We want to sell a three-inch FPV quadcopter: lit arms, and a tilting holder on top for a thumb-sized action camera. It's for people who fly freestyle in parks and gardens, watching through goggles, and who want decent footage too. Plan on 5,000 a year. They crash a lot, so a broken arm has to be replaceable on its own, without taking the flight electronics out. A soldering iron on the bench is fine.

Ready to fly with its battery, but without the action camera, it should weigh no more than 140 g. With propellers on and battery fitted it has to go into a case compartment 200 mm square and 85 mm deep. The battery is the 3S 450 mAh pack our customers already own: 11.1 V, 58 x 30 x 11.5 mm, about 40 g, XT30 connector. The action camera weighs 16 g and its body is 55 x 22 x 12.5 mm, with a lens block on the front at one end. It needs 5 V at 0.6 A from the aircraft and must aim anywhere from level to 30 degrees up. The pilot's own camera is the usual 14 mm wide type with M2 side holes, and must aim from level to 35 degrees up.

With the action camera aboard, full throttle should lift at least four times the flying weight, and a pack should give four minutes of ordinary flying. It has to work with 5.8 GHz analogue goggles and 2.4 GHz radios. People will fly it on hot summer days, up to 35 °C, and land it in grass. The arm lights need to be on whenever it's in the air.

---

**What the lift target asks**

I budget 130 g ready to fly: 49 g for pack, strap and tray, 8 g for the action-camera holder and its base, 73 g for the rest. With the 16 g camera that is 146 g, or 1.43 N. Hover needs 0.36 N per rotor, and four times the weight needs 1.43 N per rotor.

A bought 1104 outrunner, 4300 rpm/V and 5.5 g, gives 2.2 mN·m per ampere, so about 9 mN·m at its rated 4 A and 15 at a 7 A peak. I estimate 32,000 rpm and 1.5 N from a 76 mm three-blade propeller at 4 A. Power agrees: 8.8 mN·m × 3,350 rad/s = 29 W, which lifts 1.5 N through a 38 mm radius disc at 60 % efficiency. Hover then takes 2.1 mN·m. The motor turns the propeller directly, without a reducer. At the peak, thrust scales with torque to about 2.6 N, and I size the arms for that.

**How far apart the rotors stand**

The case allows motors up to 124 mm apart. The lower limit comes from the body. The pilot's camera, 14 mm wide between rubber washers and two side plates, puts the side plates' slots at 8.75 mm either side of the centreline, and I stand the frame posts on the same lines. With a 136 mm motor diagonal the rear blade tips would pass the rear posts by only 0.4 mm. At 142 mm they pass them by 2.9 mm, and the tail mount's collars by 2.2 mm, or 0.8 mm with all play and flexing against them, so I take 142. The span over the propellers is 100.4 + 76 = 176 mm.

The pack could go on top or under the belly. On top it would take the place of the holder, so it goes under, on a 3 mm foam pad, with a 10 mm strap through two slots in the lower plate. The price is that the aircraft lands on its battery. A stone could pierce the soft pack and set it alight, so a stiff tray under it, inside the strap, takes the knocks. It is a 2 mm phenolic plate as long and wide as the pack, weighs 5 g, and is glued to the strap so that it can't be left off when the pack is changed. Drops onto stones must still prove its thickness before release. The action camera sits 18 mm ahead of centre and moves the balance by 16 × 18 / 146 = 2 mm, which the pilot can trim by sliding the pack back.

The posts are 15 mm. That clears the 12 mm high pilot's camera as it tilts, and the capacitor on the control board, whose top is 12.7 mm above the deck. Posts of 25 mm would give more room for wiring but make the aircraft 88 mm high.

**Arms that break one at a time**

A single plate with four arms is lighter by eight screws, but one crash scraps it. I use four separate arms, clamped between a 2 mm lower plate above and a 1.5 mm clamp plate below. Their stepped roots lock into one another, which sets the angles. The inner screw of each arm lies under the control board, where no spanner reaches, so its nut is pressed into the lower plate. The outer nut lies beyond the board's edge.

For the plates I weigh carbon against phenolic laminate. Carbon is several times stiffer, but it conducts and it shadows antennas, and this frame has boards and two radios within millimetres of it. I choose phenolic, and the arms pay for it. An arm is 3 mm thick and 5.8 mm wide. At the outer screw hole, with 4.8 mm of width left, the peak thrust gives 2.6 × 52.5 / (4.8 × 3² / 6) = 19 MPa, against roughly 100 MPa for the laminate. The hole's edge can double that to 38 MPa; fatigue is to be tested. Stiffness is the weaker side: 3 × 7,000 × 13 / 49³ = 2.3 N/mm, which with 7.2 g at the tip resonates near 90 Hz. The rotors turn at about 260 Hz in hover and pass through 90 Hz as they spin up. The controller's filters must cope with that.

All the plates are routed from sheet. At 5,000 aircraft a year that needs no dies, and an outline can change after the first crash reports.

**Power, light and radio**

One 32 mm control board carries the flight controller and four speed controllers. It stands on silicone grommets, turned 45 degrees so that an edge faces each arm. A strip board on each arm carries the three motor phases outward and lights two LEDs from them. A separate lamp supply would need two more wires per arm. In exchange, the lights are dark until the motors turn.

The action camera, pilot's camera and transmitter draw 1.0 A at 5 V, and the receiver and logic 0.25 A more, from a 2 A converter.

The video transmitter lies in the tail on a thermal pad, tied to the lower plate. Above it a soft tail mount on the rear posts carries the receiver, both antennas and a grip for the battery leads, which eases a tug on the solder joints. The slack of the leads goes under the strap for flight.

**Two cameras that tilt**

The pilot's camera hangs on two M2 screws, which are both pivot and clamp, with rubber washers for friction. It runs from 30 degrees down to 40 up, where its barrel meets the plates.

The action camera sits in a TPU sleeve on a lug, held in a stiff PETG fork. At peak thrust, 4 × 2.6 / 1.43 = 7.3 times the weight, the camera and holder, 24 g at most, pull with 1.7 N. Even at the full 17 mm from the pivot that is 29 N·mm. A screw force of 50 N on two faces, with a friction of 0.3 at 2.5 mm, holds 75 N·mm. The soft lug creeps, faster in the heat, and below 19 N it slips, so the force that remains must be measured. Flats on the lug stop it at 0 and 35 degrees.

The sleeve and the tail mount are injection moulded, since both are soft, fiddly shapes and 5,000 a year carries a mould for each. The fork is printed: it is small and stands on its foot without supports.

**Building and mending it**

Nuts and board screws go into the lower plate first, then the arms, clamp plate, posts, arm boards and motors. The pad, strap, tray, transmitter and control board follow, then the tail, the nose, and the top plate with the fork already on it. The holder comes next, then the propellers and their screws, and the pack last.

To change an arm, I open the strap, take off the clamp plate from below, cut the tape round the arm, unsolder the three wires at each end of the strip board, and move the motor to a new arm with its own strip board. The new joints get a dab of lacquer. The control board stays where it is. Propellers push onto the plain 1.5 mm shaft, which centres them, and two M2 screws hold each to its bell. With the screws out, a 0.6 mm neck under the hub lets a fork prise them off.

**Check against the brief**

- Mass, 140 g: 130 g on the budget, with the pack's tray and the propellers' screws, and 10 g to spare; to be weighed.
- Case, 200 mm square and 85 mm deep: met, 176 mm square and 78 mm high at the tilt where the holder stands tallest, which leaves 7 mm.
- Lift, four times the weight: 6 / 1.43 = 4.2 on estimated thrust, and still four with up to 6 g more, should the tray have to be thicker; to be tested.
- Four minutes: 80 % of the pack allows 5.4 A on average, and hover takes about 3 A; to be tested.
- Action camera, level to 30 degrees: met, 0 to 35. Its 5 V, 0.6 A supply: met.
- Decent footage: not shown. Test flights must tell how much shake gets through the soft sleeve, and whether the propellers come into view.
- Pilot's camera, level to 35 degrees: met, up to 40.
- Arm replaced alone, electronics left in: met, with a soldering iron.
- Lights on in the air: met, as long as the motors turn, so the controller must keep them idling at zero throttle; the brightness there is to be tested.
- Landing in grass: to be tested. The blades turn about 37 mm above the ground, but the boards are open to the wet at the sides. They get a coat of insulating lacquer once their wires are soldered, kept out of the sockets; it isn't in the model yet.
- 5.8 GHz goggles and 2.4 GHz radio: the bought modules meet both bands; range to be tested. The receiver must also share the radios' protocol, which the buyer has yet to name.
- 35 °C days: the propellers hold, by the first of the three points that follow; the other two are to be tested.

First, the propellers' grip. From the push fit alone I estimate 21 mN·m cold, but only about 11 at full speed with the hub at 50 °C. That covers the rated torque and not the 15 mN·m peak, and a propeller that slips can drop the aircraft on someone. So two M2 screws, 2.5 mm from the axis, hold each one to its bell. At the peak each screw takes 15 / (2 × 2.5) = 3 N. Over 2 × 5 mm of hub that is 0.3 MPa, and warm polycarbonate bears a hundred times as much. This takes motors with tapped bells and propellers to match, and makes a swap slower. Second, the control board loses about 6 W at rated load and no part of it lies under a rotor disc. It depends on moving air and must not run long on the bench. Third, phenolic spreads the transmitter's heat poorly; if it runs too hot, a metal spreader must go under its pad.

Other weak spots: the XT30 pair is rated 15 A and four motors at rated load draw 16, so full throttle is for bursts. The controller must hold anything longer to 15 A, a limit still to be set. There is no fuse, because one that blew would drop the aircraft. The pilot's lens stands level with the side plates, so a head-on hit reaches it; before release the plates must be drawn out past it. How the arms stand up to crashes is also still to be tested.

design.py (build123d, millimetres) builds the pieces and their assembly, and ends with product, the parts list, where each made piece names the folder of its shop programs. Its other words: bodies: what moves as one, the first standing still; joins: how the copies of a body hold; joints: a tree, each at 0 in the pose drawn; holds_by: the pair that keeps a setting, or hand, or load; flexible: thin and springy; stops: copies that meet at the end of a range; cables: drawn only; order: each copy with the way it comes from, and how far; show: about six seconds of the product at work; in_place: wound, tied or threaded where it sits; yearly: how many are made in a year; spec: the ratings, loads, sizes and flows of such a product; drives: what moves each axis; tools: tool points with their payload; balances: it walks, flies, swims or balances. Part 1 of 2:

FILE: design.py
"""Three-inch FPV quadcopter with lit arms and a tilting action-camera holder. +x is the nose, +y its left."""

import math

from build123d import *


# Fasteners: M2 throughout
M2, M2_PITCH, M2_CORE, M2_CLEAR = 2, 0.4, 1.6, 2.2
HEAD_D, HEAD_H, KEY_AF = 3.5, 1.3, 1.3  # button head
CAP_HEAD_D, CAP_HEAD_H, CAP_KEY_AF = 3.8, 2, 1.5  # ISO 4762
NUT_AF, NUT_H = 4, 1.6  # ISO 4032
CROWN_D, CROWN_H = 3.8, 0.6  # ISO 10511, round its nylon insert; under the top plate
PIVOT_SCREW_L, PIVOT_WASHER_D, PIVOT_WASHER_T = 16, 5, 0.3  # ISO 7089
PRESS_NUT_D, PRESS_NUT_H, PRESS_NUT_HOLE = 5.56, 1.5, 3.8  # broaching nut KF2-M2
PRESS_NUT_SHANK = PRESS_NUT_HOLE + 0.05  # its knurl bites to 4.19
LEAD_IN = 0.15

# Flight pack on its pad, strapped under the belly
PACK_L, PACK_W, PACK_H, PACK_R = 58, 30, 11.5, 2
STRAP_W, STRAP_T, STRAP_Y = 10, 1, 12.5
PAD_T, PAD_L, PAD_W, PAD_BAR = 3, 26, 21, 11
TRAY_T = 2  # a stiff plate between pack and strap, against stones

CLAMP_T, ARM_T, LOWER_T, TOP_T, SIDE_T = 1.5, 3, 2, 1.5, 1.5
POST_D, POST_H, POST_THREAD = 3.5, 15, 6
Z_PACK = STRAP_T + TRAY_T
Z_PAD = Z_PACK + PACK_H
Z_CLAMP = Z_PAD + PAD_T
Z_ARM = Z_CLAMP + CLAMP_T
Z_LOWER = Z_ARM + ARM_T  # also the arms' upper face
Z_DECK = Z_LOWER + LOWER_T
Z_TOP = Z_DECK + POST_H
Z_ROOF = Z_TOP + TOP_T
POST_Y, FRONT_POST_X, REAR_POST_X = 8.75, 25.5, -40
POSTS = [(x, side * POST_Y) for x in (REAR_POST_X, FRONT_POST_X) for side in (-1, 1)]

# Arms: a true X. Rotor 1 is rear right, 2 front right, 3 rear left, 4 front left
MOTOR_R = 142 / 2
ARM_ANGLES = (225, 315, 135, 45)
ARM_W, ROOT_W, ROOT_L, PAD_D, HORN_L, NOTCH_L = 5.8, 7, 21, 13.2, 10.5, 4.2
ARM_SCREW_R, ROOT_PLAY = (11.5, 18.5), 0.05  # the inner screw and the interlocking roots
FOOT_PCD, SHAFT_CLEAR = 9, 4.2  # 11xx motor foot: 4 x M2 on a 9 mm circle

# Left halves of the plates' outlines: x, y, corner radius
BODY_Y, NOSE_X, NOTCH_X, CHIN_X = 11.2, 42, 37.6, 39.5
HUB = [(19.2, BODY_Y, 3), (13.2, 17.2, 2.5), (6.5, 16.5, 4), (0, 23.5, 3.2)]
LOWER_HALF = [(CHIN_X, 4, 4), (NOSE_X, 7, 1.5), (NOSE_X, BODY_Y, 2.5), *HUB, *[(-x, y, r) for x, y, r in HUB[-2::-1]], (-43, BODY_Y, 2.5)]
TOP_HALF = [(NOTCH_X, 3.5, 5), (NOSE_X, 7.5, 2), (NOSE_X, 10.8, 2), (28, BODY_Y, 10), (19, 14, 6), (0.5, 14, 3), (-5, 7.6, 4),
            (-24, 7.6, 30), (-42.5, 11.8, 2.4), (-42.5, 6.5, 2), (-38.5, 4.5, 2)]
CLAMP_HALF = [(14, 6, 3), (19, 12.5, 2.5), (12.5, 19, 2.5), (6.5, 11, 1.5), (-6.5, 11, 1.5), (-12.5, 19, 2.5), (-19, 12.5, 2.5), (-14, 6, 3)]
VENT_W, VENT_X, VENT_Y, VENT_L, MID_VENT_X, MID_VENT_L = 1.8, -35.2, 4.5, 17.5, -32.2, 20.5
WINDOW_X, WINDOW_L, WINDOW_W, WINDOW_R = 31.3, 6, 10.6, 2.2
TAB_X, TAB_L, TAB_H, TAB_SLOT_L, TAB_SLOT_W = 34, 6, 1.3, 7.6, 1.8
RELIEF_D = 1.2  # at the tabs' roots

# Side plates of the nose, about the camera's pivot
CAMERA_X, Z_CAMERA = 35.5, Z_DECK + POST_H / 2
SIDE_Y = POST_Y - (TAB_SLOT_W - SIDE_T) / 2  # the camera's screws draw the tabs against their slots' inner walls
SIDE_BACK, SIDE_SHOULDER, SIDE_NOSE, SIDE_SCOOP = -7.5, 6.8, 9.4, 2
SIDE_HOLE_D, SIDE_HOLE_X, SIDE_HOLE_Z = 4, 4.2, 3.8

# Nose camera: 14 mm "nano" size, M2 side holes
CAMERA_W, CAMERA_H, CAMERA_L, CAMERA_THREAD = 14, 12, 7, 3.5
NECK_D, NECK_X, BARREL_D, BARREL_X, GLASS_D, GLASS_T = 8, 6, 8.8, 9.5, 7.4, 0.6
CAMERA_TILT = (-30, 40)  # the barrel meets the lower and the top plate
WASHER_D, WASHER_T = 5, 1  # rubber, squeezed 15% between camera and side plate

# Motor 1104, 4300 rpm/V, bought wound and balanced; heights from its foot
BELL_D, BELL_Z, SEAM_Z, MOTOR_H, BELL_CHAMFER = 14, 3, 9.5, 13, 0.5
VENT_PCD, VENT_D, VENT_SINK = 10, 1.6, 2
PROP_SCREW_PCD = 5  # two tapped holes in the bell hold the propeller
SHAFT_D, SHAFT_TOP = 1.5, 17.5
BELL_ANGLES = (20, 30, 10, 42)
BASE_H, BASE_D, LOBE_W = 2.6, 7, 3.8
TUBE_D, TUBE_BORE, STATOR_D, STATOR_Z, RING_BORE = 5, 1.6, 11, 3.5, 11.4
TUBE_Z = SEAM_Z - 0.1
SLEEVE_FROM, SLEEVE_TO, SLEEVE_W, SLEEVE_H, SLEEVE_WALL, SLEEVE_Z = -10, -4.15, 3, 1.6, 0.2, 1.75

# Propeller 3016, a catalogue part: 76 mm, pitch 1.6 inch, three blades, pushed on the shaft and screwed to the bell
PROP_D, PROP_PITCH, BLADES, STEEPEST = 76, 40.6, 3, 26  # the tips pass the rear posts by 2.9 and the shoulders of the tail mount's collars by 2.2, and by 0.8 with all play and flexing against them
HUB_D, HUB_H, HUB_MOUTH, DRAFT = 9.6, 4.4, 2, 1
HUB_BORE = SHAFT_D - 0.01  # a thumb pushes it on, which centres it; the screws carry the torque
PRY_D, PRY_H = 8, 0.6  # the hub stands on a neck, so that a fork lifts it off without a pull on the blades
BLADE_Z, BLADE_EDGE, CAMBER = 2, 0.2, 0.03
# Radius, chord and greatest thickness of the aerofoil
BLADE_ROWS = [(1.5, 3.2, 1.7), (6, 4.8, 1.4), (12, 6.6, 1.1), (19, 7.4, 0.9), (26, 6.8, 0.7), (32, 5.4, 0.55), (36, 3.8, 0.45), (PROP_D / 2, 2, 0.35)]
# Its NACA four-digit form: the place along the chord from the nose, and the share of the greatest thickness there
AEROFOIL = [(0, 0), (0.025, 0.44), (0.1, 0.78), (0.3, 1), (0.5, 0.88), (0.75, 0.52), (1, 0)]

# Arm boards, from the centre of the frame along the arm
STRIP_FROM, STRIP_TO, STRIP_W, STRIP_T, FILM_T = 22, 59, 5.6, 0.8, 0.2
STRIP_PITCH, STRIP_PADS, LED_R = 1.6, (25.5, 52.5, 56.8), (41, 45.4)
WRAP_T, WRAP_ROOM, INNER_WRAP, OUTER_WRAP = 0.25, 1.2, (24.5, 28.5), (47.5, 56.5)
Z_STRIP = Z_LOWER + FILM_T

# Control board: 25.5 mm "whoop" pattern, a corner to the nose, so that an edge faces each arm
BOARD_W, BOARD_T, BOARD_R, BOARD_PITCH, BOARD_HOLE, BOARD_TURN = 32, 1.2, 3.2, 25.5, 3, 45
GROMMET_D, GROMMET_BELOW, GROMMET_ABOVE = 4.4, 2.2, 1.4
STACK_R = BOARD_PITCH / math.sqrt(2)
Z_BOARD = Z_DECK + NUT_H + GROMMET_BELOW
# Its solder pads, in the board's own axes
PHASE_PAD_R, PHASE_PITCH = 14.4, 4.2
BATTERY_PADS, BATTERY_HOLE = [(-14.2, 7.3), (-7.3, 14.2)], 1.5  # plus, minus
CAN_AT, CAN_D, CAN_H, CAN_BASE, CAN_BASE_H = (-7, 7.3), 6.3, 7.7, 6.6, 1.8  # surface-mount 220 uF 25 V, beside the battery pads
SIGNAL_PAD_R, SIGNAL_PITCH = 14.8, 1.2
CAMERA_PADS = [(SIGNAL_PAD_R, -6 - k * SIGNAL_PITCH) for k in range(3)]  # video, ground, 5 V
ACTION_PADS = [(6 + k * SIGNAL_PITCH, -SIGNAL_PAD_R) for k in range(2)]  # ground, 5 V
VIDEO_PADS = [(5.6 + k * SIGNAL_PITCH, SIGNAL_PAD_R) for k in range(4)]  # 5 V, ground, video, control
RADIO_PADS = [(-SIGNAL_PAD_R, -5.6 - k * SIGNAL_PITCH) for k in range(4)]  # 4.7 V, ground, to and from the receiver

# Modules in the tail: x of the middle, length, width, height
RECEIVER, TRANSMITTER, MODULE_T = (-29, 17, 11, 2.4), (-30, 15, 13, 3), 0.8
# The transmitter is tied down on a thermal pad, so that the lower plate spreads its heat; the receiver is taped on the tail mount's shelf
THERMAL_T, TAPE_T, TAPE_L, TAPE_W = 0.5, 1, 14, 10
TIE_X, TIE_W, TIE_T, TIE_HEAD, TIE_HEAD_H = -33, 2.5, 1, 4.6, 3.5
TIE_Y = TRANSMITTER[2] / 2 + 1
# Their sockets and the camera's take keyed 1 mm plugs, JST SH
SH_PITCH, SH_L, SH_H, SH_WALL, SH_DEPTH, SH_PLUG_L, SH_KEY = 1, 4.25, 2.9, 0.5, 3, 5, 0.5
SH_TIGHT = 0.02  # for the plug's friction lock
UFL_D, UFL_H, UFL_IN = 2, 1.25, 1.3  # U.FL socket

TPU_DRAFT = 0.6
SHUT_DRAFT = 4  # where the mould's halves shut on each other beside a wall

# Tail mount and antennas, about the rear posts' feet
COLLAR_D, COLLAR_BORE, TAIL_T, WEB_T, WEB_FOOT, GRIP = 6, 3.6, 2, 2, 5.5, 0.15
RELIEF_Y, RELIEF_Z = POST_Y + 0.5, 12  # the collars are cut back where the blade tips pass
SHELF_FRONT, SHELF_Z, SHELF_T = 17, 8, 1.6
TAIL_HALF = [(2, POST_Y, 0), (-11.5, RELIEF_Y, 1), (-13.5, 6, 3), (-20.5, 3, 3)]
TAIL_WINDOW = [(5, 7, 0), (1.9, 7, 0.5), (1.9, 4, 0.5), (-3, 4, 1.5), (-6.8, 0.8, 1)]
TAIL_HOLE_D, TAIL_HOLE_X, TAIL_HOLE_Y = 3, -9.2, 5.3
MAST_X, MAST_RISE, MAST_D, MAST_L, MAST_BACK = -12.5, 40, 4.6, 8, 1.5
MAST_SLIT = 1.3  # along its underside: the coax is laid in through it, and the whip is pushed down after it
WHIP_D, WHIP_L, WHIP_TIP_W, WHIP_TIP_T = 2.4, 18, 4.4, 1.2
DIPOLE_X, DIPOLE_Z, DIPOLE_L, DIPOLE_D, BALUN_D, BALUN_L = -5.5, 7.6, 54, 1, 2, 20
DIPOLE_THROAT = 1.5  # the dipole snaps in from below
# A bar between the collars grips the battery leads, to spare their solder joints, and passes the transmitter's coax
BAR_X, BAR_T, BAR_FOOT, LEAD_Y, LEAD_Z, LEAD_THROAT, COAX_Z = -2.2, 2, 2.6, 3.3, 4.6, 1.6, 3.4

# Action-camera holder, about its pivot. It stretches 4% over a 16 g thumb camera, 55 x 22 x 12.5 without its lens block
PIVOT_X, PIVOT_H, HOLDER_TILT = 15, 8, 35
Z_PIVOT = Z_ROOF + PIVOT_H
HOLDER_WALL, HOLDER_BACK, HOLDER_FLOOR, HOLDER_L, HOLDER_H = 1.4, -4.5, 4.6, 14.8, 24
HOLDER_LEFT, HOLDER_RIGHT, TRAY_RIGHT, TRAY_DEPTH = 7.7, -8.8, -28.5, 4.2
FRONT_R, BACK_R, TRAY_R, LENS_Y, LENS_R = 4.5, 2, 9, -2, 6.5
PORT_D, PORT_Y, PORT_RING_D, PORT_RING_T = 17.5, -16, 19.5, 0.3
GRIP_R, GRIP_H, GRIP_L, GRIP_PITCH = 0.8, 0.4, 6, 8  # two ribs inside the front wall grip a camera that comes out small
LUG_W, LUG_TOE, LUG_HEEL, LUG_FLAT = 6.8, 4.5, 5, 1
CORE_X, CORE_L, CORE_H = 0.8, 5.4, 2  # the lug is cored out under the sleeve
# Its base is printed in PETG, whose stiff cheeks squeeze the soft lug
FOOT_T, FOOT_BACK, FOOT_FRONT, FOOT_Y, EAR_X, EAR_Y = 3, -6.5, 7.5, 13.5, 3, 10.3
CHEEK_R, CHEEK_Y, CHEEK_SLOPE, SHOULDER_H, SHOULDER_L, SPOT_D = 4.2, 6.8, 25, 5.5, 7, 7

# Plugs and wires
XT30_W, XT30_H, XT30_PITCH, XT30_PIN, XT30_WALL = 10.2, 5.2, 5, 2, 0.7  # XT30U
PLUG_L, SOCKET_L, NOSE_L, CUP_D, CUP_L = 11.2, 3.9, 6, 3, 2.5  # plug 13.7 long, socket 12.4, the pair 20.1
XT30_AT, XT30_TURN = (-38, -78), 25
JST_L, JST_W, JST_H, JST_PITCH, JST_AT = 4, 3.25, 3.2, 1.25, (26.5, 12, 51.5)  # 51021-0200, 4.25 over its ears
LEAD_D, PHASE_D, SIGNAL_D, POWER_D, COAX_D = 2.2, 0.8, 0.6, 1, 1.1

UP = (Align.CENTER, Align.CENTER, Align.MIN)
DOWN = (Align.CENTER, Align.CENTER, Align.MAX)


def turned(x, y, angle):
    a = math.radians(angle)
    return x * math.cos(a) - y * math.sin(a), x * math.sin(a) + y * math.cos(a)


def whole(half):
    """The corners of a half outline, and their mirror images about the x axis."""
    return [*half, *[(x, -y, r) for x, y, r in reversed(half) if y]]


def outline(corners, plane=Plane.XY):
    """A face inside corners (x, y, radius)."""
    with BuildSketch(plane) as sketch:
        Polygon(*[(x, y) for x, y, _ in corners], align=None)
        for x, y, r in corners:
            if r:
                fillet(sketch.vertices().sort_by_distance((x, y, 0))[0], r)
    return sketch.sketch


INNER_SCREWS, OUTER_SCREWS = ([turned(r, 0, angle) for angle in ARM_ANGLES] for r in ARM_SCREW_R)
ARM_SCREWS = INNER_SCREWS + OUTER_SCREWS
STACK_SCREWS = [turned(STACK_R, 0, angle) for angle in (0, 90, 180, 270)]
FOOT_SCREWS = [turned(FOOT_PCD / 2, 0, angle) for angle in (45, 135, 225, 315)]
BELL_SCREWS = [turned(PROP_SCREW_PCD / 2, 0, angle) for angle in (45, 225)]
EAR_SCREWS = [(PIVOT_X + EAR_X, side * EAR_Y) for side in (-1, 1)]


# Frame

def make_arm():
    """The four roots are stepped and lock into one another like a pinwheel, which clocks the arms and shares a crash."""
    pad, root, shank = PAD_D / 2, ROOT_W / 2, ARM_W / 2
    step = [(ROOT_PLAY, -root, 1.3), (ROOT_PLAY, 0, 0.5), (root + ROOT_PLAY, 0, 1.1), (root + ROOT_PLAY, root, 0.5)]
    half = [(ROOT_L, root, 8), (ROOT_L + 3, shank, 8), (MOTOR_R - pad - 0.5, shank, 2), (MOTOR_R - pad + 2, pad, 5),
            (MOTOR_R + HORN_L, pad, 1.2), (MOTOR_R + NOTCH_L, 0, 1.5)]
    with BuildPart() as arm:
        extrude(outline([*step, *whole(half)]), ARM_T, dir=(0, 0, 1))
        with Locations(*[(r, 0) for r in ARM_SCREW_R], *[(MOTOR_R + x, y) for x, y in FOOT_SCREWS]):
            Hole(M2_CLEAR / 2)
        with Locations((MOTOR_R, 0)):
            Hole(SHAFT_CLEAR / 2)
    return arm.part


def make_clamp_plate():
    with BuildPart() as plate:
        extrude(outline(whole(CLAMP_HALF)), CLAMP_T)
        with Locations(*ARM_SCREWS):
            Hole(M2_CLEAR / 2)
    return plate.part


def make_lower_plate():
    with BuildPart() as plate:
        extrude(outline(whole(LOWER_HALF)), LOWER_T)
        with BuildSketch():
            with Locations((TAB_X, POST_Y), (TAB_X, -POST_Y)):
                SlotOverall(TAB_SLOT_L, TAB_SLOT_W)
            with Locations((0, STRAP_Y), (0, -STRAP_Y)):  # for the strap
                SlotOverall(STRAP_W + 2, STRAP_T + 0.8)
            with Locations((TIE_X, TIE_Y), (TIE_X, -TIE_Y)):
                SlotOverall(TIE_W + 2, TIE_T + 0.8)
        extrude(amount=LOWER_T, mode=Mode.SUBTRACT)
        with Locations(*OUTER_SCREWS, *STACK_SCREWS, *POSTS):
            Hole(M2_CLEAR / 2)
        with Locations(*INNER_SCREWS):
            Hole(PRESS_NUT_HOLE / 2)
    return plate.part


def make_top_plate():
    with BuildPart() as plate:
        extrude(outline(whole(TOP_HALF)), TOP_T)
        with BuildSketch():
            with Locations((VENT_X + VENT_L / 2, VENT_Y), (VENT_X + VENT_L / 2, -VENT_Y)):
                SlotOverall(VENT_L, VENT_W)
            with Locations((MID_VENT_X + MID_VENT_L / 2, 0)):
                SlotOverall(MID_VENT_L, VENT_W)
            with Locations((TAB_X, POST_Y), (TAB_X, -POST_Y)):
                SlotOverall(TAB_SLOT_L, TAB_SLOT_W)
            with Locations((WINDOW_X, 0)):
                RectangleRounded(WINDOW_L, WINDOW_W, WINDOW_R)
        extrude(amount=TOP_T, mode=Mode.SUBTRACT)
        with Locations(*POSTS, *EAR_SCREWS, (VENT_X, 0)):
            Hole(M2_CLEAR / 2)
    return plate.part


def make_side_plate():
    high, tab = POST_H / 2, TAB_X - CAMERA_X
    with BuildPart() as plate:
        with BuildSketch():
            with BuildLine():
                Line((SIDE_BACK, high), (SIDE_SHOULDER, high))
                ThreePointArc((SIDE_SHOULDER, high), (SIDE_NOSE, 0), (SIDE_SHOULDER, -high))
                Line((SIDE_SHOULDER, -high), (SIDE_BACK, -high))
                ThreePointArc((SIDE_BACK, -high), (SIDE_BACK + SIDE_SCOOP, 0), (SIDE_BACK, high))
            make_face()
            fillet(vertices(), 0.6)
            with Locations((tab, 0)):
                Rectangle(TAB_L, POST_H + 2 * TAB_H)
                with GridLocations(TAB_L + RELIEF_D, POST_H, 2, 2):
                    Circle(RELIEF_D / 2, mode=Mode.SUBTRACT)
        extrude(amount=SIDE_T)
        Hole(M2_CLEAR / 2)
        with Locations((SIDE_HOLE_X, SIDE_HOLE_Z), (SIDE_HOLE_X, -SIDE_HOLE_Z)):
            Hole(SIDE_HOLE_D / 2)
    return plate.part


def make_post():
    with BuildPart() as post:
        Cylinder(POST_D / 2, POST_H, align=UP)
        chamfer(post.edges().filter_by(GeomType.CIRCLE), LEAD_IN)
        Hole(M2_CORE / 2)
        with Locations((0, 0, 0), (0, 0, POST_H - POST_THREAD)):
            Cylinder(M2 / 2, POST_THREAD, align=UP, mode=Mode.SUBTRACT)
    return post.part


def mast_plane():
    """Square to the video antenna, where it leaves the tail."""
    rise = math.radians(MAST_RISE)
    return Plane((MAST_X, 0, POST_H - TAIL_T), x_dir=(0, 1, 0), z_dir=(-math.cos(rise), 0, math.sin(rise)))


def tail_well():
    """The deck's window, which narrows down to the shelf."""
    with BuildPart() as well:
        extrude(outline(whole(TAIL_WINDOW), Plane.XY.offset(POST_H)), POST_H - SHELF_Z - SHELF_T, dir=(0, 0, -1), taper=SHUT_DRAFT)
    return well.part


def make_tail_mount():
    """Two collars on the rear posts carry the receiver's shelf and a deck with the whip's mast; the dipole lies in a keyhole in each web."""
    under, web_back, web_y = POST_H - TAIL_T, TAIL_HALF[1][0] + 1, POST_Y - WEB_T / 2
    deck, shelf = Plane.XY.offset(under), Plane.XY.offset(SHELF_Z)
    with BuildPart() as collar:
        with BuildSketch(Plane.XZ):
            Polygon((0, 0), *[(COLLAR_D / 2 - abs(z - SHELF_Z) * math.tan(math.radians(TPU_DRAFT)), z) for z in (0, SHELF_Z, POST_H)], (0, POST_H), align=None)
        revolve(axis=Axis.Z)
    with BuildPart() as mount:
        with BuildSketch(mast_plane().offset(-MAST_D / 2)):
            Circle(MAST_D / 2)
        extrude(amount=MAST_D / 2 + MAST_L, taper=TPU_DRAFT)
        split(bisect_by=deck)
        extrude(outline(whole(TAIL_HALF), deck), TAIL_T)
        with BuildSketch(deck):
            with Locations((web_back / 2, web_y), (web_back / 2, -web_y)):
                Rectangle(-web_back, WEB_T)
        extrude(amount=WEB_FOOT - under, taper=TPU_DRAFT)
        slant = [(web_back, under, 0), (web_back, WEB_FOOT, 0), (DIPOLE_X - WEB_T, WEB_FOOT, 0)]
        extrude(outline(slant, Plane.XZ), POST_Y, both=True, mode=Mode.SUBTRACT)
        with BuildSketch(deck):
            with Locations((BAR_X, 0)):
                Rectangle(BAR_T, 2 * web_y)
        extrude(amount=BAR_FOOT - under, taper=TPU_DRAFT)
        extrude(outline(whole([(SHELF_FRONT, RECEIVER[2] / 2, 1.5), (0, POST_Y, 0), (BAR_X, web_y, 0)]), shelf), SHELF_T)
        extrude(outline(whole([(TAIL_HALF[0][0], web_y, 0), (BAR_X, web_y, 0)]), shelf), under - SHELF_Z)
        with Locations((0, POST_Y), (0, -POST_Y)):
            add(collar.part)
        add(tail_well(), mode=Mode.SUBTRACT)
        with BuildSketch(mast_plane().offset(-MAST_D / 2)):
            Circle((WHIP_D - GRIP) / 2)
            Rectangle(MAST_SLIT, MAST_L, align=(Align.CENTER, Align.MIN))
        extrude(amount=MAST_D + MAST_L, taper=-TPU_DRAFT, mode=Mode.SUBTRACT)
        with Locations((0, POST_Y), (0, -POST_Y)):
            Hole(COLLAR_BORE / 2)
        with Locations(*[(0, side * (RELIEF_Y + COLLAR_D / 2), RELIEF_Z) for side in (-1, 1)]):
            Box(COLLAR_D, COLLAR_D, POST_H, align=UP, mode=Mode.SUBTRACT)
        with Locations((TAIL_HOLE_X, TAIL_HOLE_Y, under), (TAIL_HOLE_X, -TAIL_HOLE_Y, under)):
            Cylinder(TAIL_HOLE_D / 2, TAIL_T, align=UP, mode=Mode.SUBTRACT)
        with BuildSketch(Plane.YZ.offset(BAR_X)):
            for y, z, d in ((-LEAD_Y, LEAD_Z, LEAD_D - GRIP), (0, COAX_Z, LEAD_THROAT + 0.2), (LEAD_Y, LEAD_Z, LEAD_D - GRIP)):
                with Locations((y, z)):
                    Circle(d / 2)
                    Rectangle(LEAD_THROAT, z, align=(Align.CENTER, Align.MAX))
        extrude(amount=BAR_T / 2, both=True, mode=Mode.SUBTRACT)
        with Locations(Plane.XZ * Pos(DIPOLE_X, DIPOLE_Z)):
            Hole((BALUN_D - GRIP) / 2)
            Box(DIPOLE_THROAT, DIPOLE_Z, 3 * POST_Y, align=(Align.CENTER, Align.MAX, Align.CENTER), mode=Mode.SUBTRACT)
    return mount.part


# Action-camera holder

def sleeve_outline(inset, back_r, y):
    back, front, low, high = HOLDER_BACK + inset, HOLDER_BACK + HOLDER_L - inset, HOLDER_FLOOR + inset, HOLDER_FLOOR + HOLDER_H - inset
    return outline([(back, low, back_r), (front, low, FRONT_R - inset), (front, high, FRONT_R - inset), (back, high, back_r)], Plane.XZ.offset(-y))


def sleeve_inside():
    """The room for the camera's body, which widens to the left."""
    with BuildPart() as room:
        extrude(sleeve_outline(HOLDER_WALL, BACK_R - HOLDER_WALL, HOLDER_RIGHT), HOLDER_LEFT - HOLDER_RIGHT, dir=(0, 1, 0), taper=-TPU_DRAFT)
    return room.part


def tray_inside(reach):
    """The tray's hollow, its port with a shallow ring, and the notch for the lens block, from the back to x = reach."""
    wall, low, high = HOLDER_WALL, HOLDER_FLOOR, HOLDER_FLOOR + HOLDER_H
    floor, notch = HOLDER_BACK + wall, HOLDER_BACK + HOLDER_L - FRONT_R / 2
    tray = [(TRAY_RIGHT + wall, low + wall, TRAY_R - wall), (HOLDER_RIGHT, low + wall, 0), (HOLDER_RIGHT, high - wall, 0), (TRAY_RIGHT + wall, high - wall, TRAY_R - wall)]
    lens = [(PORT_Y, low + wall / 2, 0), (LENS_Y, low + wall / 2, LENS_R), (LENS_Y, high - wall / 2, LENS_R), (PORT_Y, high - wall / 2, 0)]
    with BuildPart() as room:
        extrude(outline(tray, Plane.YZ.offset(floor)), reach - floor)
        fillet(room.edges().group_by(Axis.X)[0].sort_by(Axis.Y)[:-1], BACK_R - wall)
        extrude(outline(lens, Plane.YZ.offset(notch)), reach - notch)
        for start, d in ((HOLDER_BACK, PORT_D), (floor - PORT_RING_T, PORT_RING_D)):
            with Locations(Plane.YZ.offset(start) * Pos(PORT_Y, (low + high) / 2)):
                Cylinder(d / 2, reach - start, align=UP)
    return room.part


def make_holder():
    """A sleeve round the camera's body and a tray behind its lens. The tray is bent back while the camera slides in from the right, and then
    shuts the lens block in against the sleeve. The lug's flat toe and heel are the tilt's stops."""
    front, rim, ground = HOLDER_BACK + HOLDER_L, HOLDER_BACK + TRAY_DEPTH, FOOT_T - PIVOT_H
    lean = (HOLDER_RIGHT - TRAY_RIGHT) * math.tan(math.radians(TPU_DRAFT))
    heel = [(*turned(-x, ground, -HOLDER_TILT), 0) for x in (LUG_HEEL, LUG_FLAT)]
    top = HOLDER_FLOOR + HOLDER_WALL / 2
    lug = [(HOLDER_BACK + BACK_R, top, 0), *heel, (LUG_FLAT, ground, 0), (LUG_TOE, ground, 0), (LUG_TOE + 1.5, top, 0)]
    with BuildPart() as holder:
        extrude(sleeve_outline(0, 0, 0), -TRAY_RIGHT, dir=(0, -1, 0), taper=TPU_DRAFT)
        extrude(outline([(rim, HOLDER_RIGHT, 0), (rim - lean, TRAY_RIGHT, 0), (front, TRAY_RIGHT, 0), (front, HOLDER_RIGHT, 0)]), 2 * HOLDER_H, both=True, mode=Mode.SUBTRACT)
        fillet(holder.edges().group_by(Axis.Y)[0].filter_by(Axis.X), TRAY_R)
        fillet(holder.faces().sort_by(Axis.X)[0].edges().sort_by(Axis.Y)[:-1], BACK_R)
        extrude(sleeve_outline(0, BACK_R, 0), HOLDER_LEFT, dir=(0, 1, 0), taper=TPU_DRAFT)
        for side in (-1, 1):
            extrude(outline(lug, Plane.XZ), LUG_W / 2, dir=(0, side, 0), taper=TPU_DRAFT)
        with BuildSketch(Plane.XZ) as core:
            with Locations((CORE_X, HOLDER_FLOOR - CORE_H / 2 - 0.1)):
                RectangleRounded(CORE_L, CORE_H, 0.7)
        for side in (-1, 1):
            extrude(core.sketch, LUG_W / 2, dir=(0, side, 0), taper=-TPU_DRAFT, mode=Mode.SUBTRACT)
        add([sleeve_inside(), tray_inside(front)], mode=Mode.SUBTRACT)
        with BuildPart(mode=Mode.PRIVATE) as rib:
            Cylinder(GRIP_R, GRIP_L, rotation=(90, 0, 0))
            fillet(rib.edges().filter_by(GeomType.CIRCLE), GRIP_R - 0.1)
        with Locations(*[(front - HOLDER_WALL - GRIP_H + GRIP_R, (HOLDER_LEFT + LENS_Y) / 2, HOLDER_FLOOR + (HOLDER_H + side * GRIP_PITCH) / 2) for side in (-1, 1)]):
            add(rib.part)
        with Locations(Plane.XZ):
            Hole(M2_CLEAR / 2)
    return holder.part


def make_holder_base():
    """A fork on a foot. The cross screw draws its cheeks onto the holder's lug."""
    flank_x, flank_z = turned(CHEEK_R, 0, CHEEK_SLOPE)
    with BuildPart() as base:
        with BuildSketch(Plane.YZ.offset(FOOT_BACK)):
            Polygon((-FOOT_Y, 0), (FOOT_Y, 0), (FOOT_Y, FOOT_T), (CHEEK_Y, SHOULDER_H), (-CHEEK_Y, SHOULDER_H), (-FOOT_Y, FOOT_T), align=None)
        extrude(amount=SHOULDER_L)
        extrude(outline(whole([(FOOT_FRONT, CHEEK_Y, 2), (EAR_X + 3, FOOT_Y, 3), (FOOT_BACK, FOOT_Y, 0)])), FOOT_T)
        with BuildSketch(Plane.XZ):
            with Locations((0, PIVOT_H)):
                Circle(CHEEK_R)
            Polygon((FOOT_BACK, FOOT_T), (-FOOT_BACK, FOOT_T), (flank_x, PIVOT_H + flank_z), (-flank_x, PIVOT_H + flank_z), align=None)
        extrude(amount=CHEEK_Y, both=True)
        with Locations((0, 0, FOOT_T)):
            Box(3 * FOOT_FRONT, LUG_W, 2 * PIVOT_H, align=UP, mode=Mode.SUBTRACT)
        with Locations((EAR_X, EAR_Y, FOOT_T), (EAR_X, -EAR_Y, FOOT_T)):
            Cylinder(SPOT_D / 2, SHOULDER_H, align=UP, mode=Mode.SUBTRACT)
            Hole(M2_CLEAR / 2)
        with Locations(Plane.XZ * Pos(0, PIVOT_H)):
            Hole(M2_CLEAR / 2)
    return base.part


# Motor

def ring(outside, bore, high):
    with BuildPart() as part:
        Cylinder(outside / 2, high, align=UP)
        Hole(bore / 2)
    return part.part


def make_motor_base():
    """A cross with a tapped hole in each lobe, and the bearing tube."""
    with BuildPart() as base:
        with BuildSketch():
            Circle(BASE_D / 2)
            for angle in (45, 135):
                SlotCenterToCenter(FOOT_PCD, LOBE_W, rotation=angle)
        extrude(amount=BASE_H)
        Cylinder(TUBE_D / 2, TUBE_Z, align=UP)
        Hole(TUBE_BORE / 2)
        with Locations(*FOOT_SCREWS):
            Hole(M2 / 2)
    return base.part


def make_rotor_ring():
    with BuildPart() as part:
        Cylinder(BELL_D / 2, SEAM_Z - BELL_Z, align=UP)
        chamfer(part.edges().filter_by(GeomType.CIRCLE), LEAD_IN)
        Hole(RING_BORE / 2)
    return part.part


def make_bell_cap():
    """Its origin is the seam."""
    high = MOTOR_H - SEAM_Z
    with BuildPart() as cap:
        Cylinder(BELL_D / 2, high, align=UP)
        chamfer(cap.edges().sort_by(Axis.Z)[-1], BELL_CHAMFER)
        chamfer(cap.edges().sort_by(Axis.Z)[0], LEAD_IN)
        Hole(SHAFT_D / 2)
        with Locations(*BELL_SCREWS):
            Hole(M2 / 2)
        with Locations((0, 0, high)), PolarLocations(VENT_PCD / 2, 4):
            CounterSinkHole(VENT_D / 2, VENT_SINK / 2, counter_sink_angle=90)
    return cap.part


def make_shaft():
    with BuildPart() as shaft:
        Cylinder(SHAFT_D / 2, SHAFT_TOP, align=UP)
        chamfer(shaft.edges().filter_by(GeomType.CIRCLE), LEAD_IN)
    return shaft.part


def make_lead_sleeve():
    with BuildPart() as sleeve:
        with BuildSketch(Plane.YZ.offset(SLEEVE_FROM)):
            RectangleRounded(SLEEVE_W, SLEEVE_H, 2 * SLEEVE_WALL)
            RectangleRounded(SLEEVE_W - 2 * SLEEVE_WALL, SLEEVE_H - 2 * SLEEVE_WALL, SLEEVE_WALL, mode=Mode.SUBTRACT)
        extrude(amount=SLEEVE_TO - SLEEVE_FROM)
    return sleeve.part


# Propeller

def blade_side(radius, chord, thick, hand, side):
    """Points on a section's back (side 1) or face (side -1), from the nose to the trailing edge. hand 1 turns anticlockwise from above."""
    angle = min(math.degrees(math.atan(PROP_PITCH / (2 * math.pi * radius))), STEEPEST)
    y, z = turned(chord, 0, angle)
    return [(hand * y * (0.5 - s), BLADE_Z + z * (0.5 - s) + 4 * CAMBER * chord * s * (1 - s) + side * (BLADE_EDGE + (thick - BLADE_EDGE) * share) / 2) for s, share in AEROFOIL]


def blade_curve(points):
    return Edge.make_spline([Vector(*p) for p in points], parameters=[math.sqrt(s) for s, _ in AEROFOIL])


def propeller(hand):
    with BuildPart() as blade:
        for row in BLADE_ROWS:
            back, face = blade_side(*row, hand, 1), blade_side(*row, hand, -1)
            with BuildSketch(Plane.YZ.offset(row[0])):
                with BuildLine():
                    add([blade_curve(back), blade_curve(face)])
                    Line(back[0], face[0])
                    Line(back[-1], face[-1])
                make_face()
        loft()
    with BuildPart() as prop:
        Cone(HUB_D / 2, HUB_D / 2 - HUB_H * math.tan(math.radians(DRAFT)), HUB_H, align=UP)
        Cylinder(PRY_D / 2, PRY_H, align=DOWN)
        with PolarLocations(0, BLADES):
            add(blade.part)
        with Locations(Plane.XY.offset(-PRY_H).reverse()):
            CounterSinkHole(HUB_BORE / 2, HUB_MOUTH / 2, counter_sink_angle=60)
        with Locations(*BELL_SCREWS):
            Hole(M2_CLEAR / 2)
    return prop.part


def make_propeller_ccw():
    return propeller(1)


def make_propeller_cw():
    return propeller(-1)


# Boards and what holds them

def make_control_board():
    with BuildPart() as board:
        with BuildSketch():
            RectangleRounded(BOARD_W, BOARD_W, BOARD_R)
        extrude(amount=BOARD_T)
        with GridLocations(BOARD_PITCH, BOARD_PITCH, 2, 2):
            Hole(BOARD_HOLE / 2)
        with Locations(*BATTERY_PADS):
            Hole(BATTERY_HOLE / 2)
    return board.part


def strip(thick):
    with BuildPart() as part:
        with BuildSketch():
            with Locations(((STRIP_FROM + STRIP_TO) / 2, 0)):
                RectangleRounded(STRIP_TO - STRIP_FROM, STRIP_W, 0.5)
        extrude(amount=thick)
    return part.part


def make_arm_board():
    return strip(STRIP_T)


def wrap(start, end):
    """Tape wound round the arm, its board and the wires on it."""
    high = ARM_T + FILM_T + STRIP_T + WRAP_ROOM
    with BuildPart() as tape:
        for grow, mode in ((WRAP_T, Mode.ADD), (0, Mode.SUBTRACT)):
            y, low, top = ARM_W / 2 + grow, -grow, high + grow
            extrude(outline([(-y, low, grow), (y, low, grow), (y, top, 1 + grow), (-y, top, 1 + grow)], Plane.YZ.offset(start)), end - start, mode=mode)
    return tape.part


def make_grommet():
    with BuildPart() as grommet:
        Cylinder(BOARD_HOLE / 2, BOARD_T, align=UP)
        Cylinder(GROMMET_D / 2, GROMMET_BELOW, align=DOWN)
        with Locations((0, 0, BOARD_T)):
            Cylinder(GROMMET_D / 2, GROMMET_ABOVE, align=UP)
        ends = grommet.edges().filter_by(GeomType.CIRCLE).sort_by(Axis.Z)
        fillet([ends[0], ends[-1]], 0.4)
        Hole(M2 / 2)
    return grommet.part


def block(length, width, high, radius):
    with BuildPart() as part:
        with BuildSketch():
            RectangleRounded(length, width, radius)
        extrude(amount=high)
    return part.part


def sh_plug(pins, tight=0):
    """Its origin is the socket's mouth, and +x leads out. One corner is cut away, so that it goes in one way only."""
    y, z = ((pins + 1) * SH_PITCH + tight) / 2, SH_H / 2 - SH_WALL
    with BuildPart() as plug:
        extrude(outline([(-y, -z, 0), (y, -z, 0), (y, z - SH_KEY, 0), (y - SH_KEY, z, 0), (-y, z, 0)], Plane.YZ.offset(-SH_DEPTH)), SH_PLUG_L)
    return plug.part


SH_W, SH_Z = 5 * SH_PITCH + 2 * SH_WALL, MODULE_T + SH_H / 2
RECEIVER_MOUTH = Pos(RECEIVER[1] / 2, 0, SH_Z)
TRANSMITTER_MOUTH = Pos((TRANSMITTER[1] - SH_W) / 2, TRANSMITTER[2] / 2, SH_Z) * Rot(0, 0, 90)
CAMERA_MOUTH = Pos(-CAMERA_L / 2, 0, 0) * Rot(0, 0, 180)
RECEIVER_AT, TRANSMITTER_AT = Pos(RECEIVER[0], 0, Z_DECK + SHELF_Z + SHELF_T + TAPE_T), Pos(TRANSMITTER[0], 0, Z_DECK + THERMAL_T)


def module(length, width, high, mouth):
    """A radio module: its board, the shield over its parts, a four-pin socket, and the antenna's socket at its rear."""
    with BuildPart() as part:
        Box(length, width, MODULE_T, align=UP)
        Box(length - 5, width - 2, high, align=UP)
        with Locations((UFL_IN - length / 2, 0, MODULE_T)):
            Cylinder(UFL_D / 2, UFL_H, align=UP)
        with Locations(mouth):
            Box(SH_L, SH_W, SH_H, align=(Align.MAX, Align.CENTER, Align.CENTER))
            add(sh_plug(4), mode=Mode.SUBTRACT)
    return part.part


def make_tie():
    """Over the transmitter's shield and through two slots; its head lies under the lower plate."""
    high = Z_DECK + THERMAL_T + TRANSMITTER[3]
    with BuildPart() as tie:
        for grow, mode in ((TIE_T, Mode.ADD), (0, Mode.SUBTRACT)):
            y = TIE_Y - TIE_T / 2 + grow
            right = [(y, Z_LOWER - grow, 0.3 + grow), (y, high + grow, 1.5 + grow)]
            extrude(outline([*right, *[(-y, z, r) for y, z, r in reversed(right)]], Plane.YZ), TIE_W / 2, both=True, mode=mode)
        with Locations((0, 0, Z_LOWER)):
            Box(TIE_HEAD, TIE_HEAD, TIE_HEAD_H, align=DOWN)
    return tie.part


def make_capacitor():
    """It stands on the control board, on its own square foot."""
    with BuildPart() as capacitor:
        Cylinder(CAN_D / 2, CAN_H, align=UP)
        fillet(capacitor.edges().sort_by(Axis.Z)[-1], 0.4)
        Box(CAN_BASE, CAN_BASE, CAN_BASE_H, align=UP)
    return capacitor.part


# Camera, antennas, plugs and pack

def make_camera():
    with BuildPart() as camera:
        with BuildSketch(Plane.YZ):
            RectangleRounded(CAMERA_W, CAMERA_H, 1.5)
        extrude(amount=CAMERA_L / 2, both=True)
        with Locations(Plane.YZ):
            Cylinder(NECK_D / 2, NECK_X, align=UP)
        with Locations(Plane.YZ.offset(NECK_X)):
            Cylinder(BARREL_D / 2, BARREL_X - NECK_X, align=UP)
        chamfer(camera.edges().sort_by(Axis.X)[-1], 0.3)
        with Locations(Plane.YZ.offset(BARREL_X)):
            Cylinder(GLASS_D / 2, GLASS_T, align=DOWN, mode=Mode.SUBTRACT)
        with Locations(Plane.XZ.offset(CAMERA_W / 2), Plane.XZ.offset(CAMERA_THREAD - CAMERA_W / 2)):
            Cylinder(M2 / 2, CAMERA_THREAD, align=DOWN, mode=Mode.SUBTRACT)
        with Locations(CAMERA_MOUTH):
            add(sh_plug(3), mode=Mode.SUBTRACT)
    return camera.part


def make_camera_glass():
    with BuildPart() as glass:
        with Locations(Plane.YZ.offset(BARREL_X)):
            Cylinder(GLASS_D / 2, GLASS_T, align=DOWN)
    return glass.part


def make_whip():
    """Coaxial whip in a shrink sleeve, pinched flat at its tip."""
    with BuildPart() as whip:
        with Locations((0, 0, -MAST_BACK)):
            Cylinder(WHIP_D / 2, MAST_BACK + MAST_L + 1.5, align=UP)
        with BuildSketch(Plane.XY.offset(MAST_L + 1.5)):
            Circle(WHIP_D / 2)
        with BuildSketch(Plane.XY.offset(WHIP_L)):
            Ellipse(WHIP_TIP_W / 2, WHIP_TIP_T / 2)
        loft()
    return whip.part


def make_dipole():
    with BuildPart() as dipole:
        with Locations(Plane.XZ):
            Cylinder(DIPOLE_D / 2, DIPOLE_L)
            Cylinder(BALUN_D / 2, BALUN_L)
    return dipole.part


def xt30_section(plane, inset=0):
    """Round on the minus side and square on the plus side, so that it mates one way only."""
    y, z = XT30_W / 2 - inset, XT30_H / 2 - inset
    return outline([(-y, -z, z - 0.3), (y, -z, 0.4), (y, z, 0.4), (-y, z, z - 0.3)], plane)


XT30_POLES = [(side * XT30_PITCH / 2, 0) for side in (1, -1)]


def make_xt30_plug():
    with BuildPart() as plug:
        extrude(xt30_section(Plane.YZ), -PLUG_L)
        extrude(xt30_section(Plane.YZ, XT30_WALL), -NOSE_L, mode=Mode.SUBTRACT)
        for start, length, d in ((-NOSE_L, NOSE_L - 1, XT30_PIN), (-PLUG_L, -CUP_L, CUP_D)):
            with BuildSketch(Plane.YZ.offset(start)):
                with Locations(*XT30_POLES):
                    Circle(d / 2)
            extrude(amount=length)
    return plug.part


def make_xt30_socket():
    with BuildPart() as socket:
        extrude(xt30_section(Plane.YZ), SOCKET_L)
        extrude(xt30_section(Plane.YZ, XT30_WALL), -NOSE_L)
        for start, length, d, mode in ((0, -NOSE_L, XT30_PIN, Mode.SUBTRACT), (SOCKET_L, CUP_L, CUP_D, Mode.ADD)):
            with BuildSketch(Plane.YZ.offset(start)):
                with Locations(*XT30_POLES):
                    Circle(d / 2)
            extrude(amount=length, mode=mode)
    return socket.part


def make_jst_plug():
    with BuildPart() as plug:
        Box(JST_W, JST_H, JST_L)
        with Locations((0, 0, JST_L / 2)):
            Box(JST_W + 1, JST_H, 1, align=DOWN)
        with Locations((JST_PITCH / 2, 0, -JST_L / 2), (-JST_PITCH / 2, 0, -JST_L / 2)):
            Box(0.6, 0.8, 2, align=UP, mode=Mode.SUBTRACT)
    return plug.part


def make_pack():
    with BuildPart() as pack:
        Box(PACK_L, PACK_W, PACK_H, align=UP)
        fillet(pack.edges(), PACK_R)
    return pack.part


def make_pack_pad():
    """A cross that lies between the arm screws' heads and keeps the pack off them."""
    with BuildPart() as pad:
        extrude(outline(pad_corners()), PAD_T)
    return pad.part


def pad_corners():
    x, y, bar = PAD_L / 2, PAD_W / 2, PAD_BAR / 2
    return whole([(x, bar, 2), (bar, bar, 1), (bar, y, 2), (-bar, y, 2), (-bar, bar, 1), (-x, bar, 2)])


def make_battery_tray():
    """It is glued to the strap, so that it stays on the aircraft when the pack is changed."""
    return block(PACK_L, PACK_W, TRAY_T, PACK_R)


def make_strap():
    """Over the lower plate, down through its two slots and round the pack and its tray."""
    with BuildPart() as strap:
        for grow, mode in ((STRAP_T, Mode.ADD), (0, Mode.SUBTRACT)):
            pack, slot = PACK_W / 2 + grow, STRAP_Y - STRAP_T / 2 + grow
            right = [(pack, STRAP_T - grow, grow), (pack, Z_PAD + grow / 4, 1 + grow), (slot, Z_ARM + grow / 4, 2 - grow), (slot, Z_DECK + grow, grow)]
            corners = [*right, *[(-y, z, r) for y, z, r in reversed(right)]]
            extrude(outline(corners, Plane.YZ), STRAP_W / 2, both=True, mode=mode)
    return strap.part


# Screws and nuts

def button_screw(length):
    with BuildPart() as screw:
        with BuildSketch(Plane.XZ):
            with BuildLine():
                Polyline((0.9, HEAD_H), (0, HEAD_H), (0, -length), (M2 / 2, -length), (M2 / 2, 0), (HEAD_D / 2, 0), (HEAD_D / 2, 0.3))
                RadiusArc((HEAD_D / 2, 0.3), (0.9, HEAD_H), -HEAD_D / 2)
            make_face()
        revolve(axis=Axis.Z)
        with BuildSketch(Plane.XY.offset(HEAD_H)):
            RegularPolygon(KEY_AF / 2, 6, major_radius=False)
        extrude(amount=-0.9, mode=Mode.SUBTRACT)
    return screw.part


def make_pivot_screw():
    with BuildPart() as screw:
        Cylinder(CAP_HEAD_D / 2, CAP_HEAD_H, align=UP)
        chamfer(screw.edges().sort_by(Axis.Z)[-1], LEAD_IN)
        Cylinder(M2 / 2, PIVOT_SCREW_L, align=DOWN)
        with BuildSketch(Plane.XY.offset(CAP_HEAD_H)):
            RegularPolygon(CAP_KEY_AF / 2, 6, major_radius=False)
        extrude(amount=-1.1, mode=Mode.SUBTRACT)
    return screw.part


def make_nut():
    with BuildPart() as nut:
        Cylinder(NUT_AF / math.sqrt(3), NUT_H, align=UP)
        chamfer(nut.edges().filter_by(GeomType.CIRCLE), 0.25)
        with BuildSketch():
            RegularPolygon(NUT_AF / 2, 6, major_radius=False)
        extrude(amount=NUT_H, mode=Mode.INTERSECT)
        Hole(M2 / 2)
    return nut.part


def make_lock_nut():
    with BuildPart() as nut:
        add(make_nut())
        with Locations((0, 0, NUT_H)):
            Cone(CROWN_D / 2, (CROWN_D - CROWN_H) / 2, CROWN_H, align=UP)
        Hole(M2 / 2)
    return nut.part


def make_press_nut():
    """It stays in the lower plate under the control board, so that an arm is changed from below."""
    with BuildPart() as nut:
        Cylinder(PRESS_NUT_D / 2, PRESS_NUT_H, align=UP)
        Cylinder(PRESS_NUT_SHANK / 2, PRESS_NUT_H, align=DOWN)
        Hole(M2 / 2)
    return nut.part

if __name__ == "__main__":
    arms = [Rot(0, 0, angle) for angle in ARM_ANGLES]
    motors = [arm * Pos(MOTOR_R, 0, Z_LOWER) for arm in arms]
    bells = [motor * Rot(0, 0, angle) for motor, angle in zip(motors, BELL_ANGLES)]
    tail, camera, pivot = Pos(REAR_POST_X, 0, Z_DECK), Pos(CAMERA_X, 0, Z_CAMERA), Pos(PIVOT_X, 0, Z_PIVOT)
    xt30 = Pos(*XT30_AT, XT30_H / 2) * Rot(0, 0, XT30_TURN)
    under, right, left = Rot(180, 0, 0), Rot(90, 0, 0), Rot(-90, 0, 0)
    control = Pos(0, 0, Z_BOARD) * Rot(0, 0, BOARD_TURN)

    arm, side_plate, post, arm_board, film = make_arm(), make_side_plate(), make_post(), make_arm_board(), strip(FILM_T)
    base, winding, sleeve = make_motor_base(), ring(STATOR_D, TUBE_D, TUBE_Z - STATOR_Z), make_lead_sleeve()
    cap, rotor_ring, shaft = make_bell_cap(), make_rotor_ring(), make_shaft()
    washer, grommet, module_plug = ring(WASHER_D, M2, WASHER_T), make_grommet(), sh_plug(4, SH_TIGHT)
    prop_cw, prop_ccw, inner_wrap, outer_wrap = make_propeller_cw(), make_propeller_ccw(), wrap(*INNER_WRAP), wrap(*OUTER_WRAP)
    screw_5, screw_6, screw_8, screw_12 = (button_screw(length) for length in (5, 6, 8, 12))
    nut, lock_nut, press_nut, pivot_washer = make_nut(), make_lock_nut(), make_press_nut(), ring(PIVOT_WASHER_D, M2_CLEAR, PIVOT_WASHER_T)

    assembly = Compound(children=[
        Pos(0, 0, Z_LOWER) * make_lower_plate(),  # Lower plate-1
        *[at * Pos(0, 0, Z_ARM) * arm for at in arms],  # Arm
        Pos(0, 0, Z_CLAMP) * make_clamp_plate(),  # Clamp plate-1
        Pos(0, 0, Z_TOP) * make_top_plate(),  # Top plate-1
        *[Pos(x, y, Z_DECK) * post for x, y in POSTS],  # Post
        *[camera * Pos(0, side * SIDE_Y + SIDE_T / 2) * right * side_plate for side in (-1, 1)],  # Side plate
        tail * make_tail_mount(),  # Tail mount-1
        Pos(PIVOT_X, 0, Z_ROOF) * make_holder_base(),  # Holder base-1
        pivot * make_holder(),  # Holder-1
        *[at * base for at in motors],  # Motor base
        *[at * Pos(0, 0, STATOR_Z) * winding for at in motors],  # Winding
        *[at * Pos(0, 0, SLEEVE_Z) * sleeve for at in motors],  # Lead sleeve
        *[at * Pos(0, 0, SEAM_Z) * cap for at in bells],  # Bell cap
        *[at * Pos(0, 0, BELL_Z) * rotor_ring for at in bells],  # Rotor ring
        *[at * shaft for at in bells],  # Shaft
        *[bells[k] * Pos(0, 0, MOTOR_H + PRY_H) * prop_cw for k in (0, 3)],  # Propeller CW
        *[bells[k] * Pos(0, 0, MOTOR_H + PRY_H) * prop_ccw for k in (1, 2)],  # Propeller CCW
        *[at * Pos(x, y, MOTOR_H + PRY_H + HUB_H) * screw_8 for at in bells for x, y in BELL_SCREWS],  # Propeller screw
        *[at * Pos(0, 0, Z_LOWER) * film for at in arms],  # Adhesive film
        *[at * Pos(0, 0, Z_STRIP) * arm_board for at in arms],  # Arm board
        *[at * Pos(0, 0, Z_ARM) * inner_wrap for at in arms],  # Inner wrap
        *[arms[k] * Pos(0, 0, Z_ARM) * outer_wrap for k in (1, 3)],  # Outer wrap
        control * make_control_board(),  # Control board-1
        *[Pos(x, y, Z_BOARD) * grommet for x, y in STACK_SCREWS],  # Grommet
        control * Pos(*CAN_AT, BOARD_T) * make_capacitor(),  # Capacitor-1
        RECEIVER_AT * Pos(-1, 0, -TAPE_T) * block(TAPE_L, TAPE_W, TAPE_T, 0.5),  # Foam tape-1
        RECEIVER_AT * module(*RECEIVER[1:], RECEIVER_MOUTH),  # Receiver-1
        TRANSMITTER_AT * Pos(0, 0, -THERMAL_T) * block(*TRANSMITTER[1:3], THERMAL_T, 0.5),  # Thermal pad-1
        TRANSMITTER_AT * module(*TRANSMITTER[1:], TRANSMITTER_MOUTH),  # Video transmitter-1
        Pos(TIE_X, 0, 0) * make_tie(),  # Cable tie-1
        *[at * module_plug for at in (TRANSMITTER_AT * TRANSMITTER_MOUTH, RECEIVER_AT * RECEIVER_MOUTH)],  # Module plug
        tail * mast_plane().location * make_whip(),  # Video antenna-1
        tail * Pos(DIPOLE_X, 0, DIPOLE_Z) * make_dipole(),  # Receiver antenna-1
        camera * make_camera(),  # Camera-1
        camera * make_camera_glass(),  # Camera lens-1
        camera * CAMERA_MOUTH * sh_plug(3, SH_TIGHT),  # Camera plug-1
        *[camera * turn * Pos(0, 0, CAMERA_W / 2) * washer for turn in (right, left)],  # Friction washer
        Pos(*JST_AT) * Rot(0, 0, 45) * make_jst_plug(),  # Action camera plug-1
        xt30 * make_xt30_plug(),  # XT30 plug-1
        xt30 * make_xt30_socket(),  # XT30 socket-1
        Pos(0, 0, Z_PACK) * make_pack(),  # Battery-1
        Pos(0, 0, Z_PAD) * make_pack_pad(),  # Battery pad-1
        Pos(0, 0, STRAP_T) * make_battery_tray(),  # Battery tray-1
        make_strap(),  # Strap-1
        *[Pos(x, y, Z_CLAMP) * under * screw_8 for x, y in ARM_SCREWS],  # Arm screw
        *[Pos(x, y, Z_DECK) * press_nut for x, y in INNER_SCREWS],  # Press nut
        *[Pos(x, y, Z_DECK) * nut for x, y in OUTER_SCREWS],  # Arm nut
        *[Pos(x, y, Z_LOWER) * under * screw_12 for x, y in STACK_SCREWS],  # Stack screw
        *[Pos(x, y, z) * nut for z in (Z_DECK, Z_BOARD + BOARD_T + GROMMET_ABOVE) for x, y in STACK_SCREWS],  # Stack nut
        *[Pos(x, y, z) * turn * screw_6 for z, turn in ((Z_LOWER, under), (Z_ROOF, Rot())) for x, y in POSTS],  # Post screw
        *[at * Pos(x, y, -ARM_T) * under * screw_5 for at in motors for x, y in FOOT_SCREWS],  # Motor screw
        *[camera * turn * Pos(0, 0, SIDE_Y + SIDE_T / 2) * screw_5 for turn in (right, left)],  # Camera screw
        *[Pos(x, y, Z_ROOF + FOOT_T) * screw_8 for x, y in EAR_SCREWS],  # Base screw
        *[Pos(x, y, Z_TOP) * under * lock_nut for x, y in EAR_SCREWS],  # Base nut
        *[pivot * turn * Pos(0, 0, CHEEK_Y) * pivot_washer for turn in (right, left)],  # Pivot washer
        pivot * right * Pos(0, 0, CHEEK_Y + PIVOT_WASHER_T) * make_pivot_screw(),  # Pivot screw-1
        pivot * left * Pos(0, 0, CHEEK_Y + PIVOT_WASHER_T) * nut,  # Pivot nut-1
    ])


# Wiring

COLOURS = {"red": "#d2381f", "black": "#17171a", "yellow": "#d6c42c", "green": "#2f8f4a", "white": "#e4e4e0"}


def wire(d, colour, *points):
    """A wire through points on the frame; a point with a fourth entry lies on that body."""
    at = [Vector(*p[:3]) for p in points]
    ways = [(at[min(k + 1, len(at) - 1)] - at[max(k - 1, 0)]).normalized() for k in range(len(at))]
    return {"d": d, "finish": f"{COLOURS[colour]} plastic", "through": [[p[3] if len(p) > 3 else "frame", list(a), list(way)] for p, a, way in zip(points, at, ways)]}


def on_board(pad, above):
    return (*turned(*pad, BOARD_TURN), Z_BOARD + BOARD_T + above)


def lead_to_tail(pole):
    """A battery lead from its pad, between the transmitter and the shelf, and through the tail mount's bar."""
    side, bar = 2 * pole - 1, REAR_POST_X + BAR_X
    return [on_board(BATTERY_PADS[pole], LEAD_D / 2), (-20, side * 5.8, 30.5), (-27, side * 5.6, 30.2), (-34, side * 4.4, 29.7),
            (bar + 3, side * (LEAD_Y + 0.1), Z_DECK + LEAD_Z + 0.1), (bar - 1, side * LEAD_Y, Z_DECK + LEAD_Z - 0.1)]


def on_xt30(x, side):
    dx, dy = turned(x, side * XT30_PITCH / 2, XT30_TURN)
    return XT30_AT[0] + dx, XT30_AT[1] + dy, XT30_H / 2


def phase_wires(angle):
    """Three from the control board to the arm board, and three from there into the motor. The first dip beside the arm's nut, under the USB plug."""
    def at(r, y, z):
        return (*turned(r, y, angle), z)

    lying, hanging, sleeve = Z_STRIP + STRIP_T + PHASE_D / 2, Z_BOARD - PHASE_D / 2, Z_LOWER + SLEEVE_Z
    low = Z_DECK + PHASE_D / 2 + 0.1
    for k, colour, beside in ((-1, "red", -3.8), (0, "black", -2.9), (1, "yellow", 3)):
        y, near = k * STRIP_PITCH, k * PHASE_D
        yield wire(PHASE_D, "black", at(PHASE_PAD_R, k * PHASE_PITCH, hanging), at(PHASE_PAD_R + 1.9, (k * PHASE_PITCH + 2 * beside) / 3, low + 1.3), at(ARM_SCREW_R[1], beside, low),
                   at(STRIP_FROM - 0.5, (2 * y + beside) / 3, low), at(INNER_WRAP[0], y, lying + 0.2), at(STRIP_PADS[0] + 1.2, y, lying))
        yield wire(PHASE_D, colour, at(STRIP_PADS[1], y, lying), at(OUTER_WRAP[1], 0.9 * y, lying + 0.2), at(MOTOR_R + SLEEVE_FROM, near, sleeve),
                   at(MOTOR_R - BELL_D / 2, near, sleeve), at(MOTOR_R + SLEEVE_TO, near, sleeve))


def signal_wires(pads, colours, plug, *bundle, body="frame"):
    """Thin wires side by side, from their pads on the control board through the bundle's points into a plug. Each point has the way in which they lie apart."""
    for k, (pad, colour) in enumerate(zip(pads, colours)):
        n = k - (len(pads) - 1) / 2
        ends = [(*(plug * Pos(SH_PLUG_L - SH_DEPTH + out, n * SH_PITCH, 0)).position, body) for out in (1.5, 0)]
        yield wire(SIGNAL_D, colour, on_board(pad, SIGNAL_D / 2), *[tuple(Vector(at) + Vector(apart).normalized() * n * (SIGNAL_D + 0.1)) for at, apart in bundle], *ends)


def on_ufl(at, size):
    return tuple((at * Pos(UFL_IN - size[1] / 2, 0, MODULE_T + UFL_H + COAX_D / 2)).position)


def plug_pole(side):
    x, y = turned(side * JST_PITCH / 2, 0, 45)
    return JST_AT[0] + x, JST_AT[1] + y, JST_AT[2] + JST_L / 2


def screws(length, head="button head", patch="thread lock"):
    """Everything shakes with the rotors, so every screw is locked, by a patch on its thread or by its nut."""
    return {"bought": f"{head} socket screw M2x{length}" + (f" with {patch} patch" if patch else ""), "material": "steel", "finish": "blackened steel",
            "threads": [{"male": True, "d": M2, "pitch": M2_PITCH, "from": [0, 0, 0], "to": [0, 0, -length]}]}


def copies(name, count, group=0):
    """The first copies of a piece; with group, those of a later set."""
    return [f"{name}-{group * count + k + 1}" for k in range(count)]


def put(names, way, travel):
    return {"put": [names] if isinstance(names, str) else names, "from": list(way), "travel": travel}


ABOVE, BELOW, FROM_RIGHT, FROM_LEFT, FROM_BEHIND, FROM_AHEAD = (0, 0, 1), (0, 0, -1), (0, -1, 0), (0, 1, 0), (-1, 0, 0), (1, 0, 0)
PROPS = ["Propeller CW-1", "Propeller CCW-1", "Propeller CCW-2", "Propeller CW-2"]
ROTORS = [(k, k + 1, angle) for k, angle in enumerate(ARM_ANGLES)]
STATOR, BELL = ("Motor base", "Winding", "Lead sleeve"), ("Bell cap", "Rotor ring", "Shaft")
CARBON = {"material": "phenolic laminate", "finish": "#1b1b1d plastic"}
TPU = {"material": "TPU", "finish": "#121214 plastic"}
NUTS = {"bought": "ISO4032 M2", "finish": "blackened steel"}
MOTOR = "brushless outrunner motor 1104, 4300 rpm/V, 3S, 1.5 mm shaft, bell with two M2 threads 5 mm apart"  # 5.5 g
CAMERA = "FPV camera 14 mm, 700 TVL, 5 V 0.5 W"
WRAP = {"bought": "cloth insulating tape", "material": "fabric", "finish": "#19191b fabric", "flexible": True}

product = {
    "name": "3-inch FPV quadcopter",
    "yearly": 5000,
    "pieces": {
        "Lower plate": {"folder": "lower_plate", **CARBON},
        "Arm": {"folder": "arm", **CARBON},
        "Clamp plate": {"folder": "clamp_plate", **CARBON},
        "Top plate": {"folder": "top_plate", **CARBON, "finish": "#333437 plastic"},
        "Side plate": {"folder": "side_plate", **CARBON},
        "Post": {"folder": "post", "material": "aluminium 6061-T6", "finish": "black anodised"},
        "Tail mount": {"folder": "tail_mount", **TPU},
        "Holder base": {"folder": "holder_base", "material": "PETG", "finish": "#121214 plastic"},
        "Holder": {"folder": "holder", **TPU},
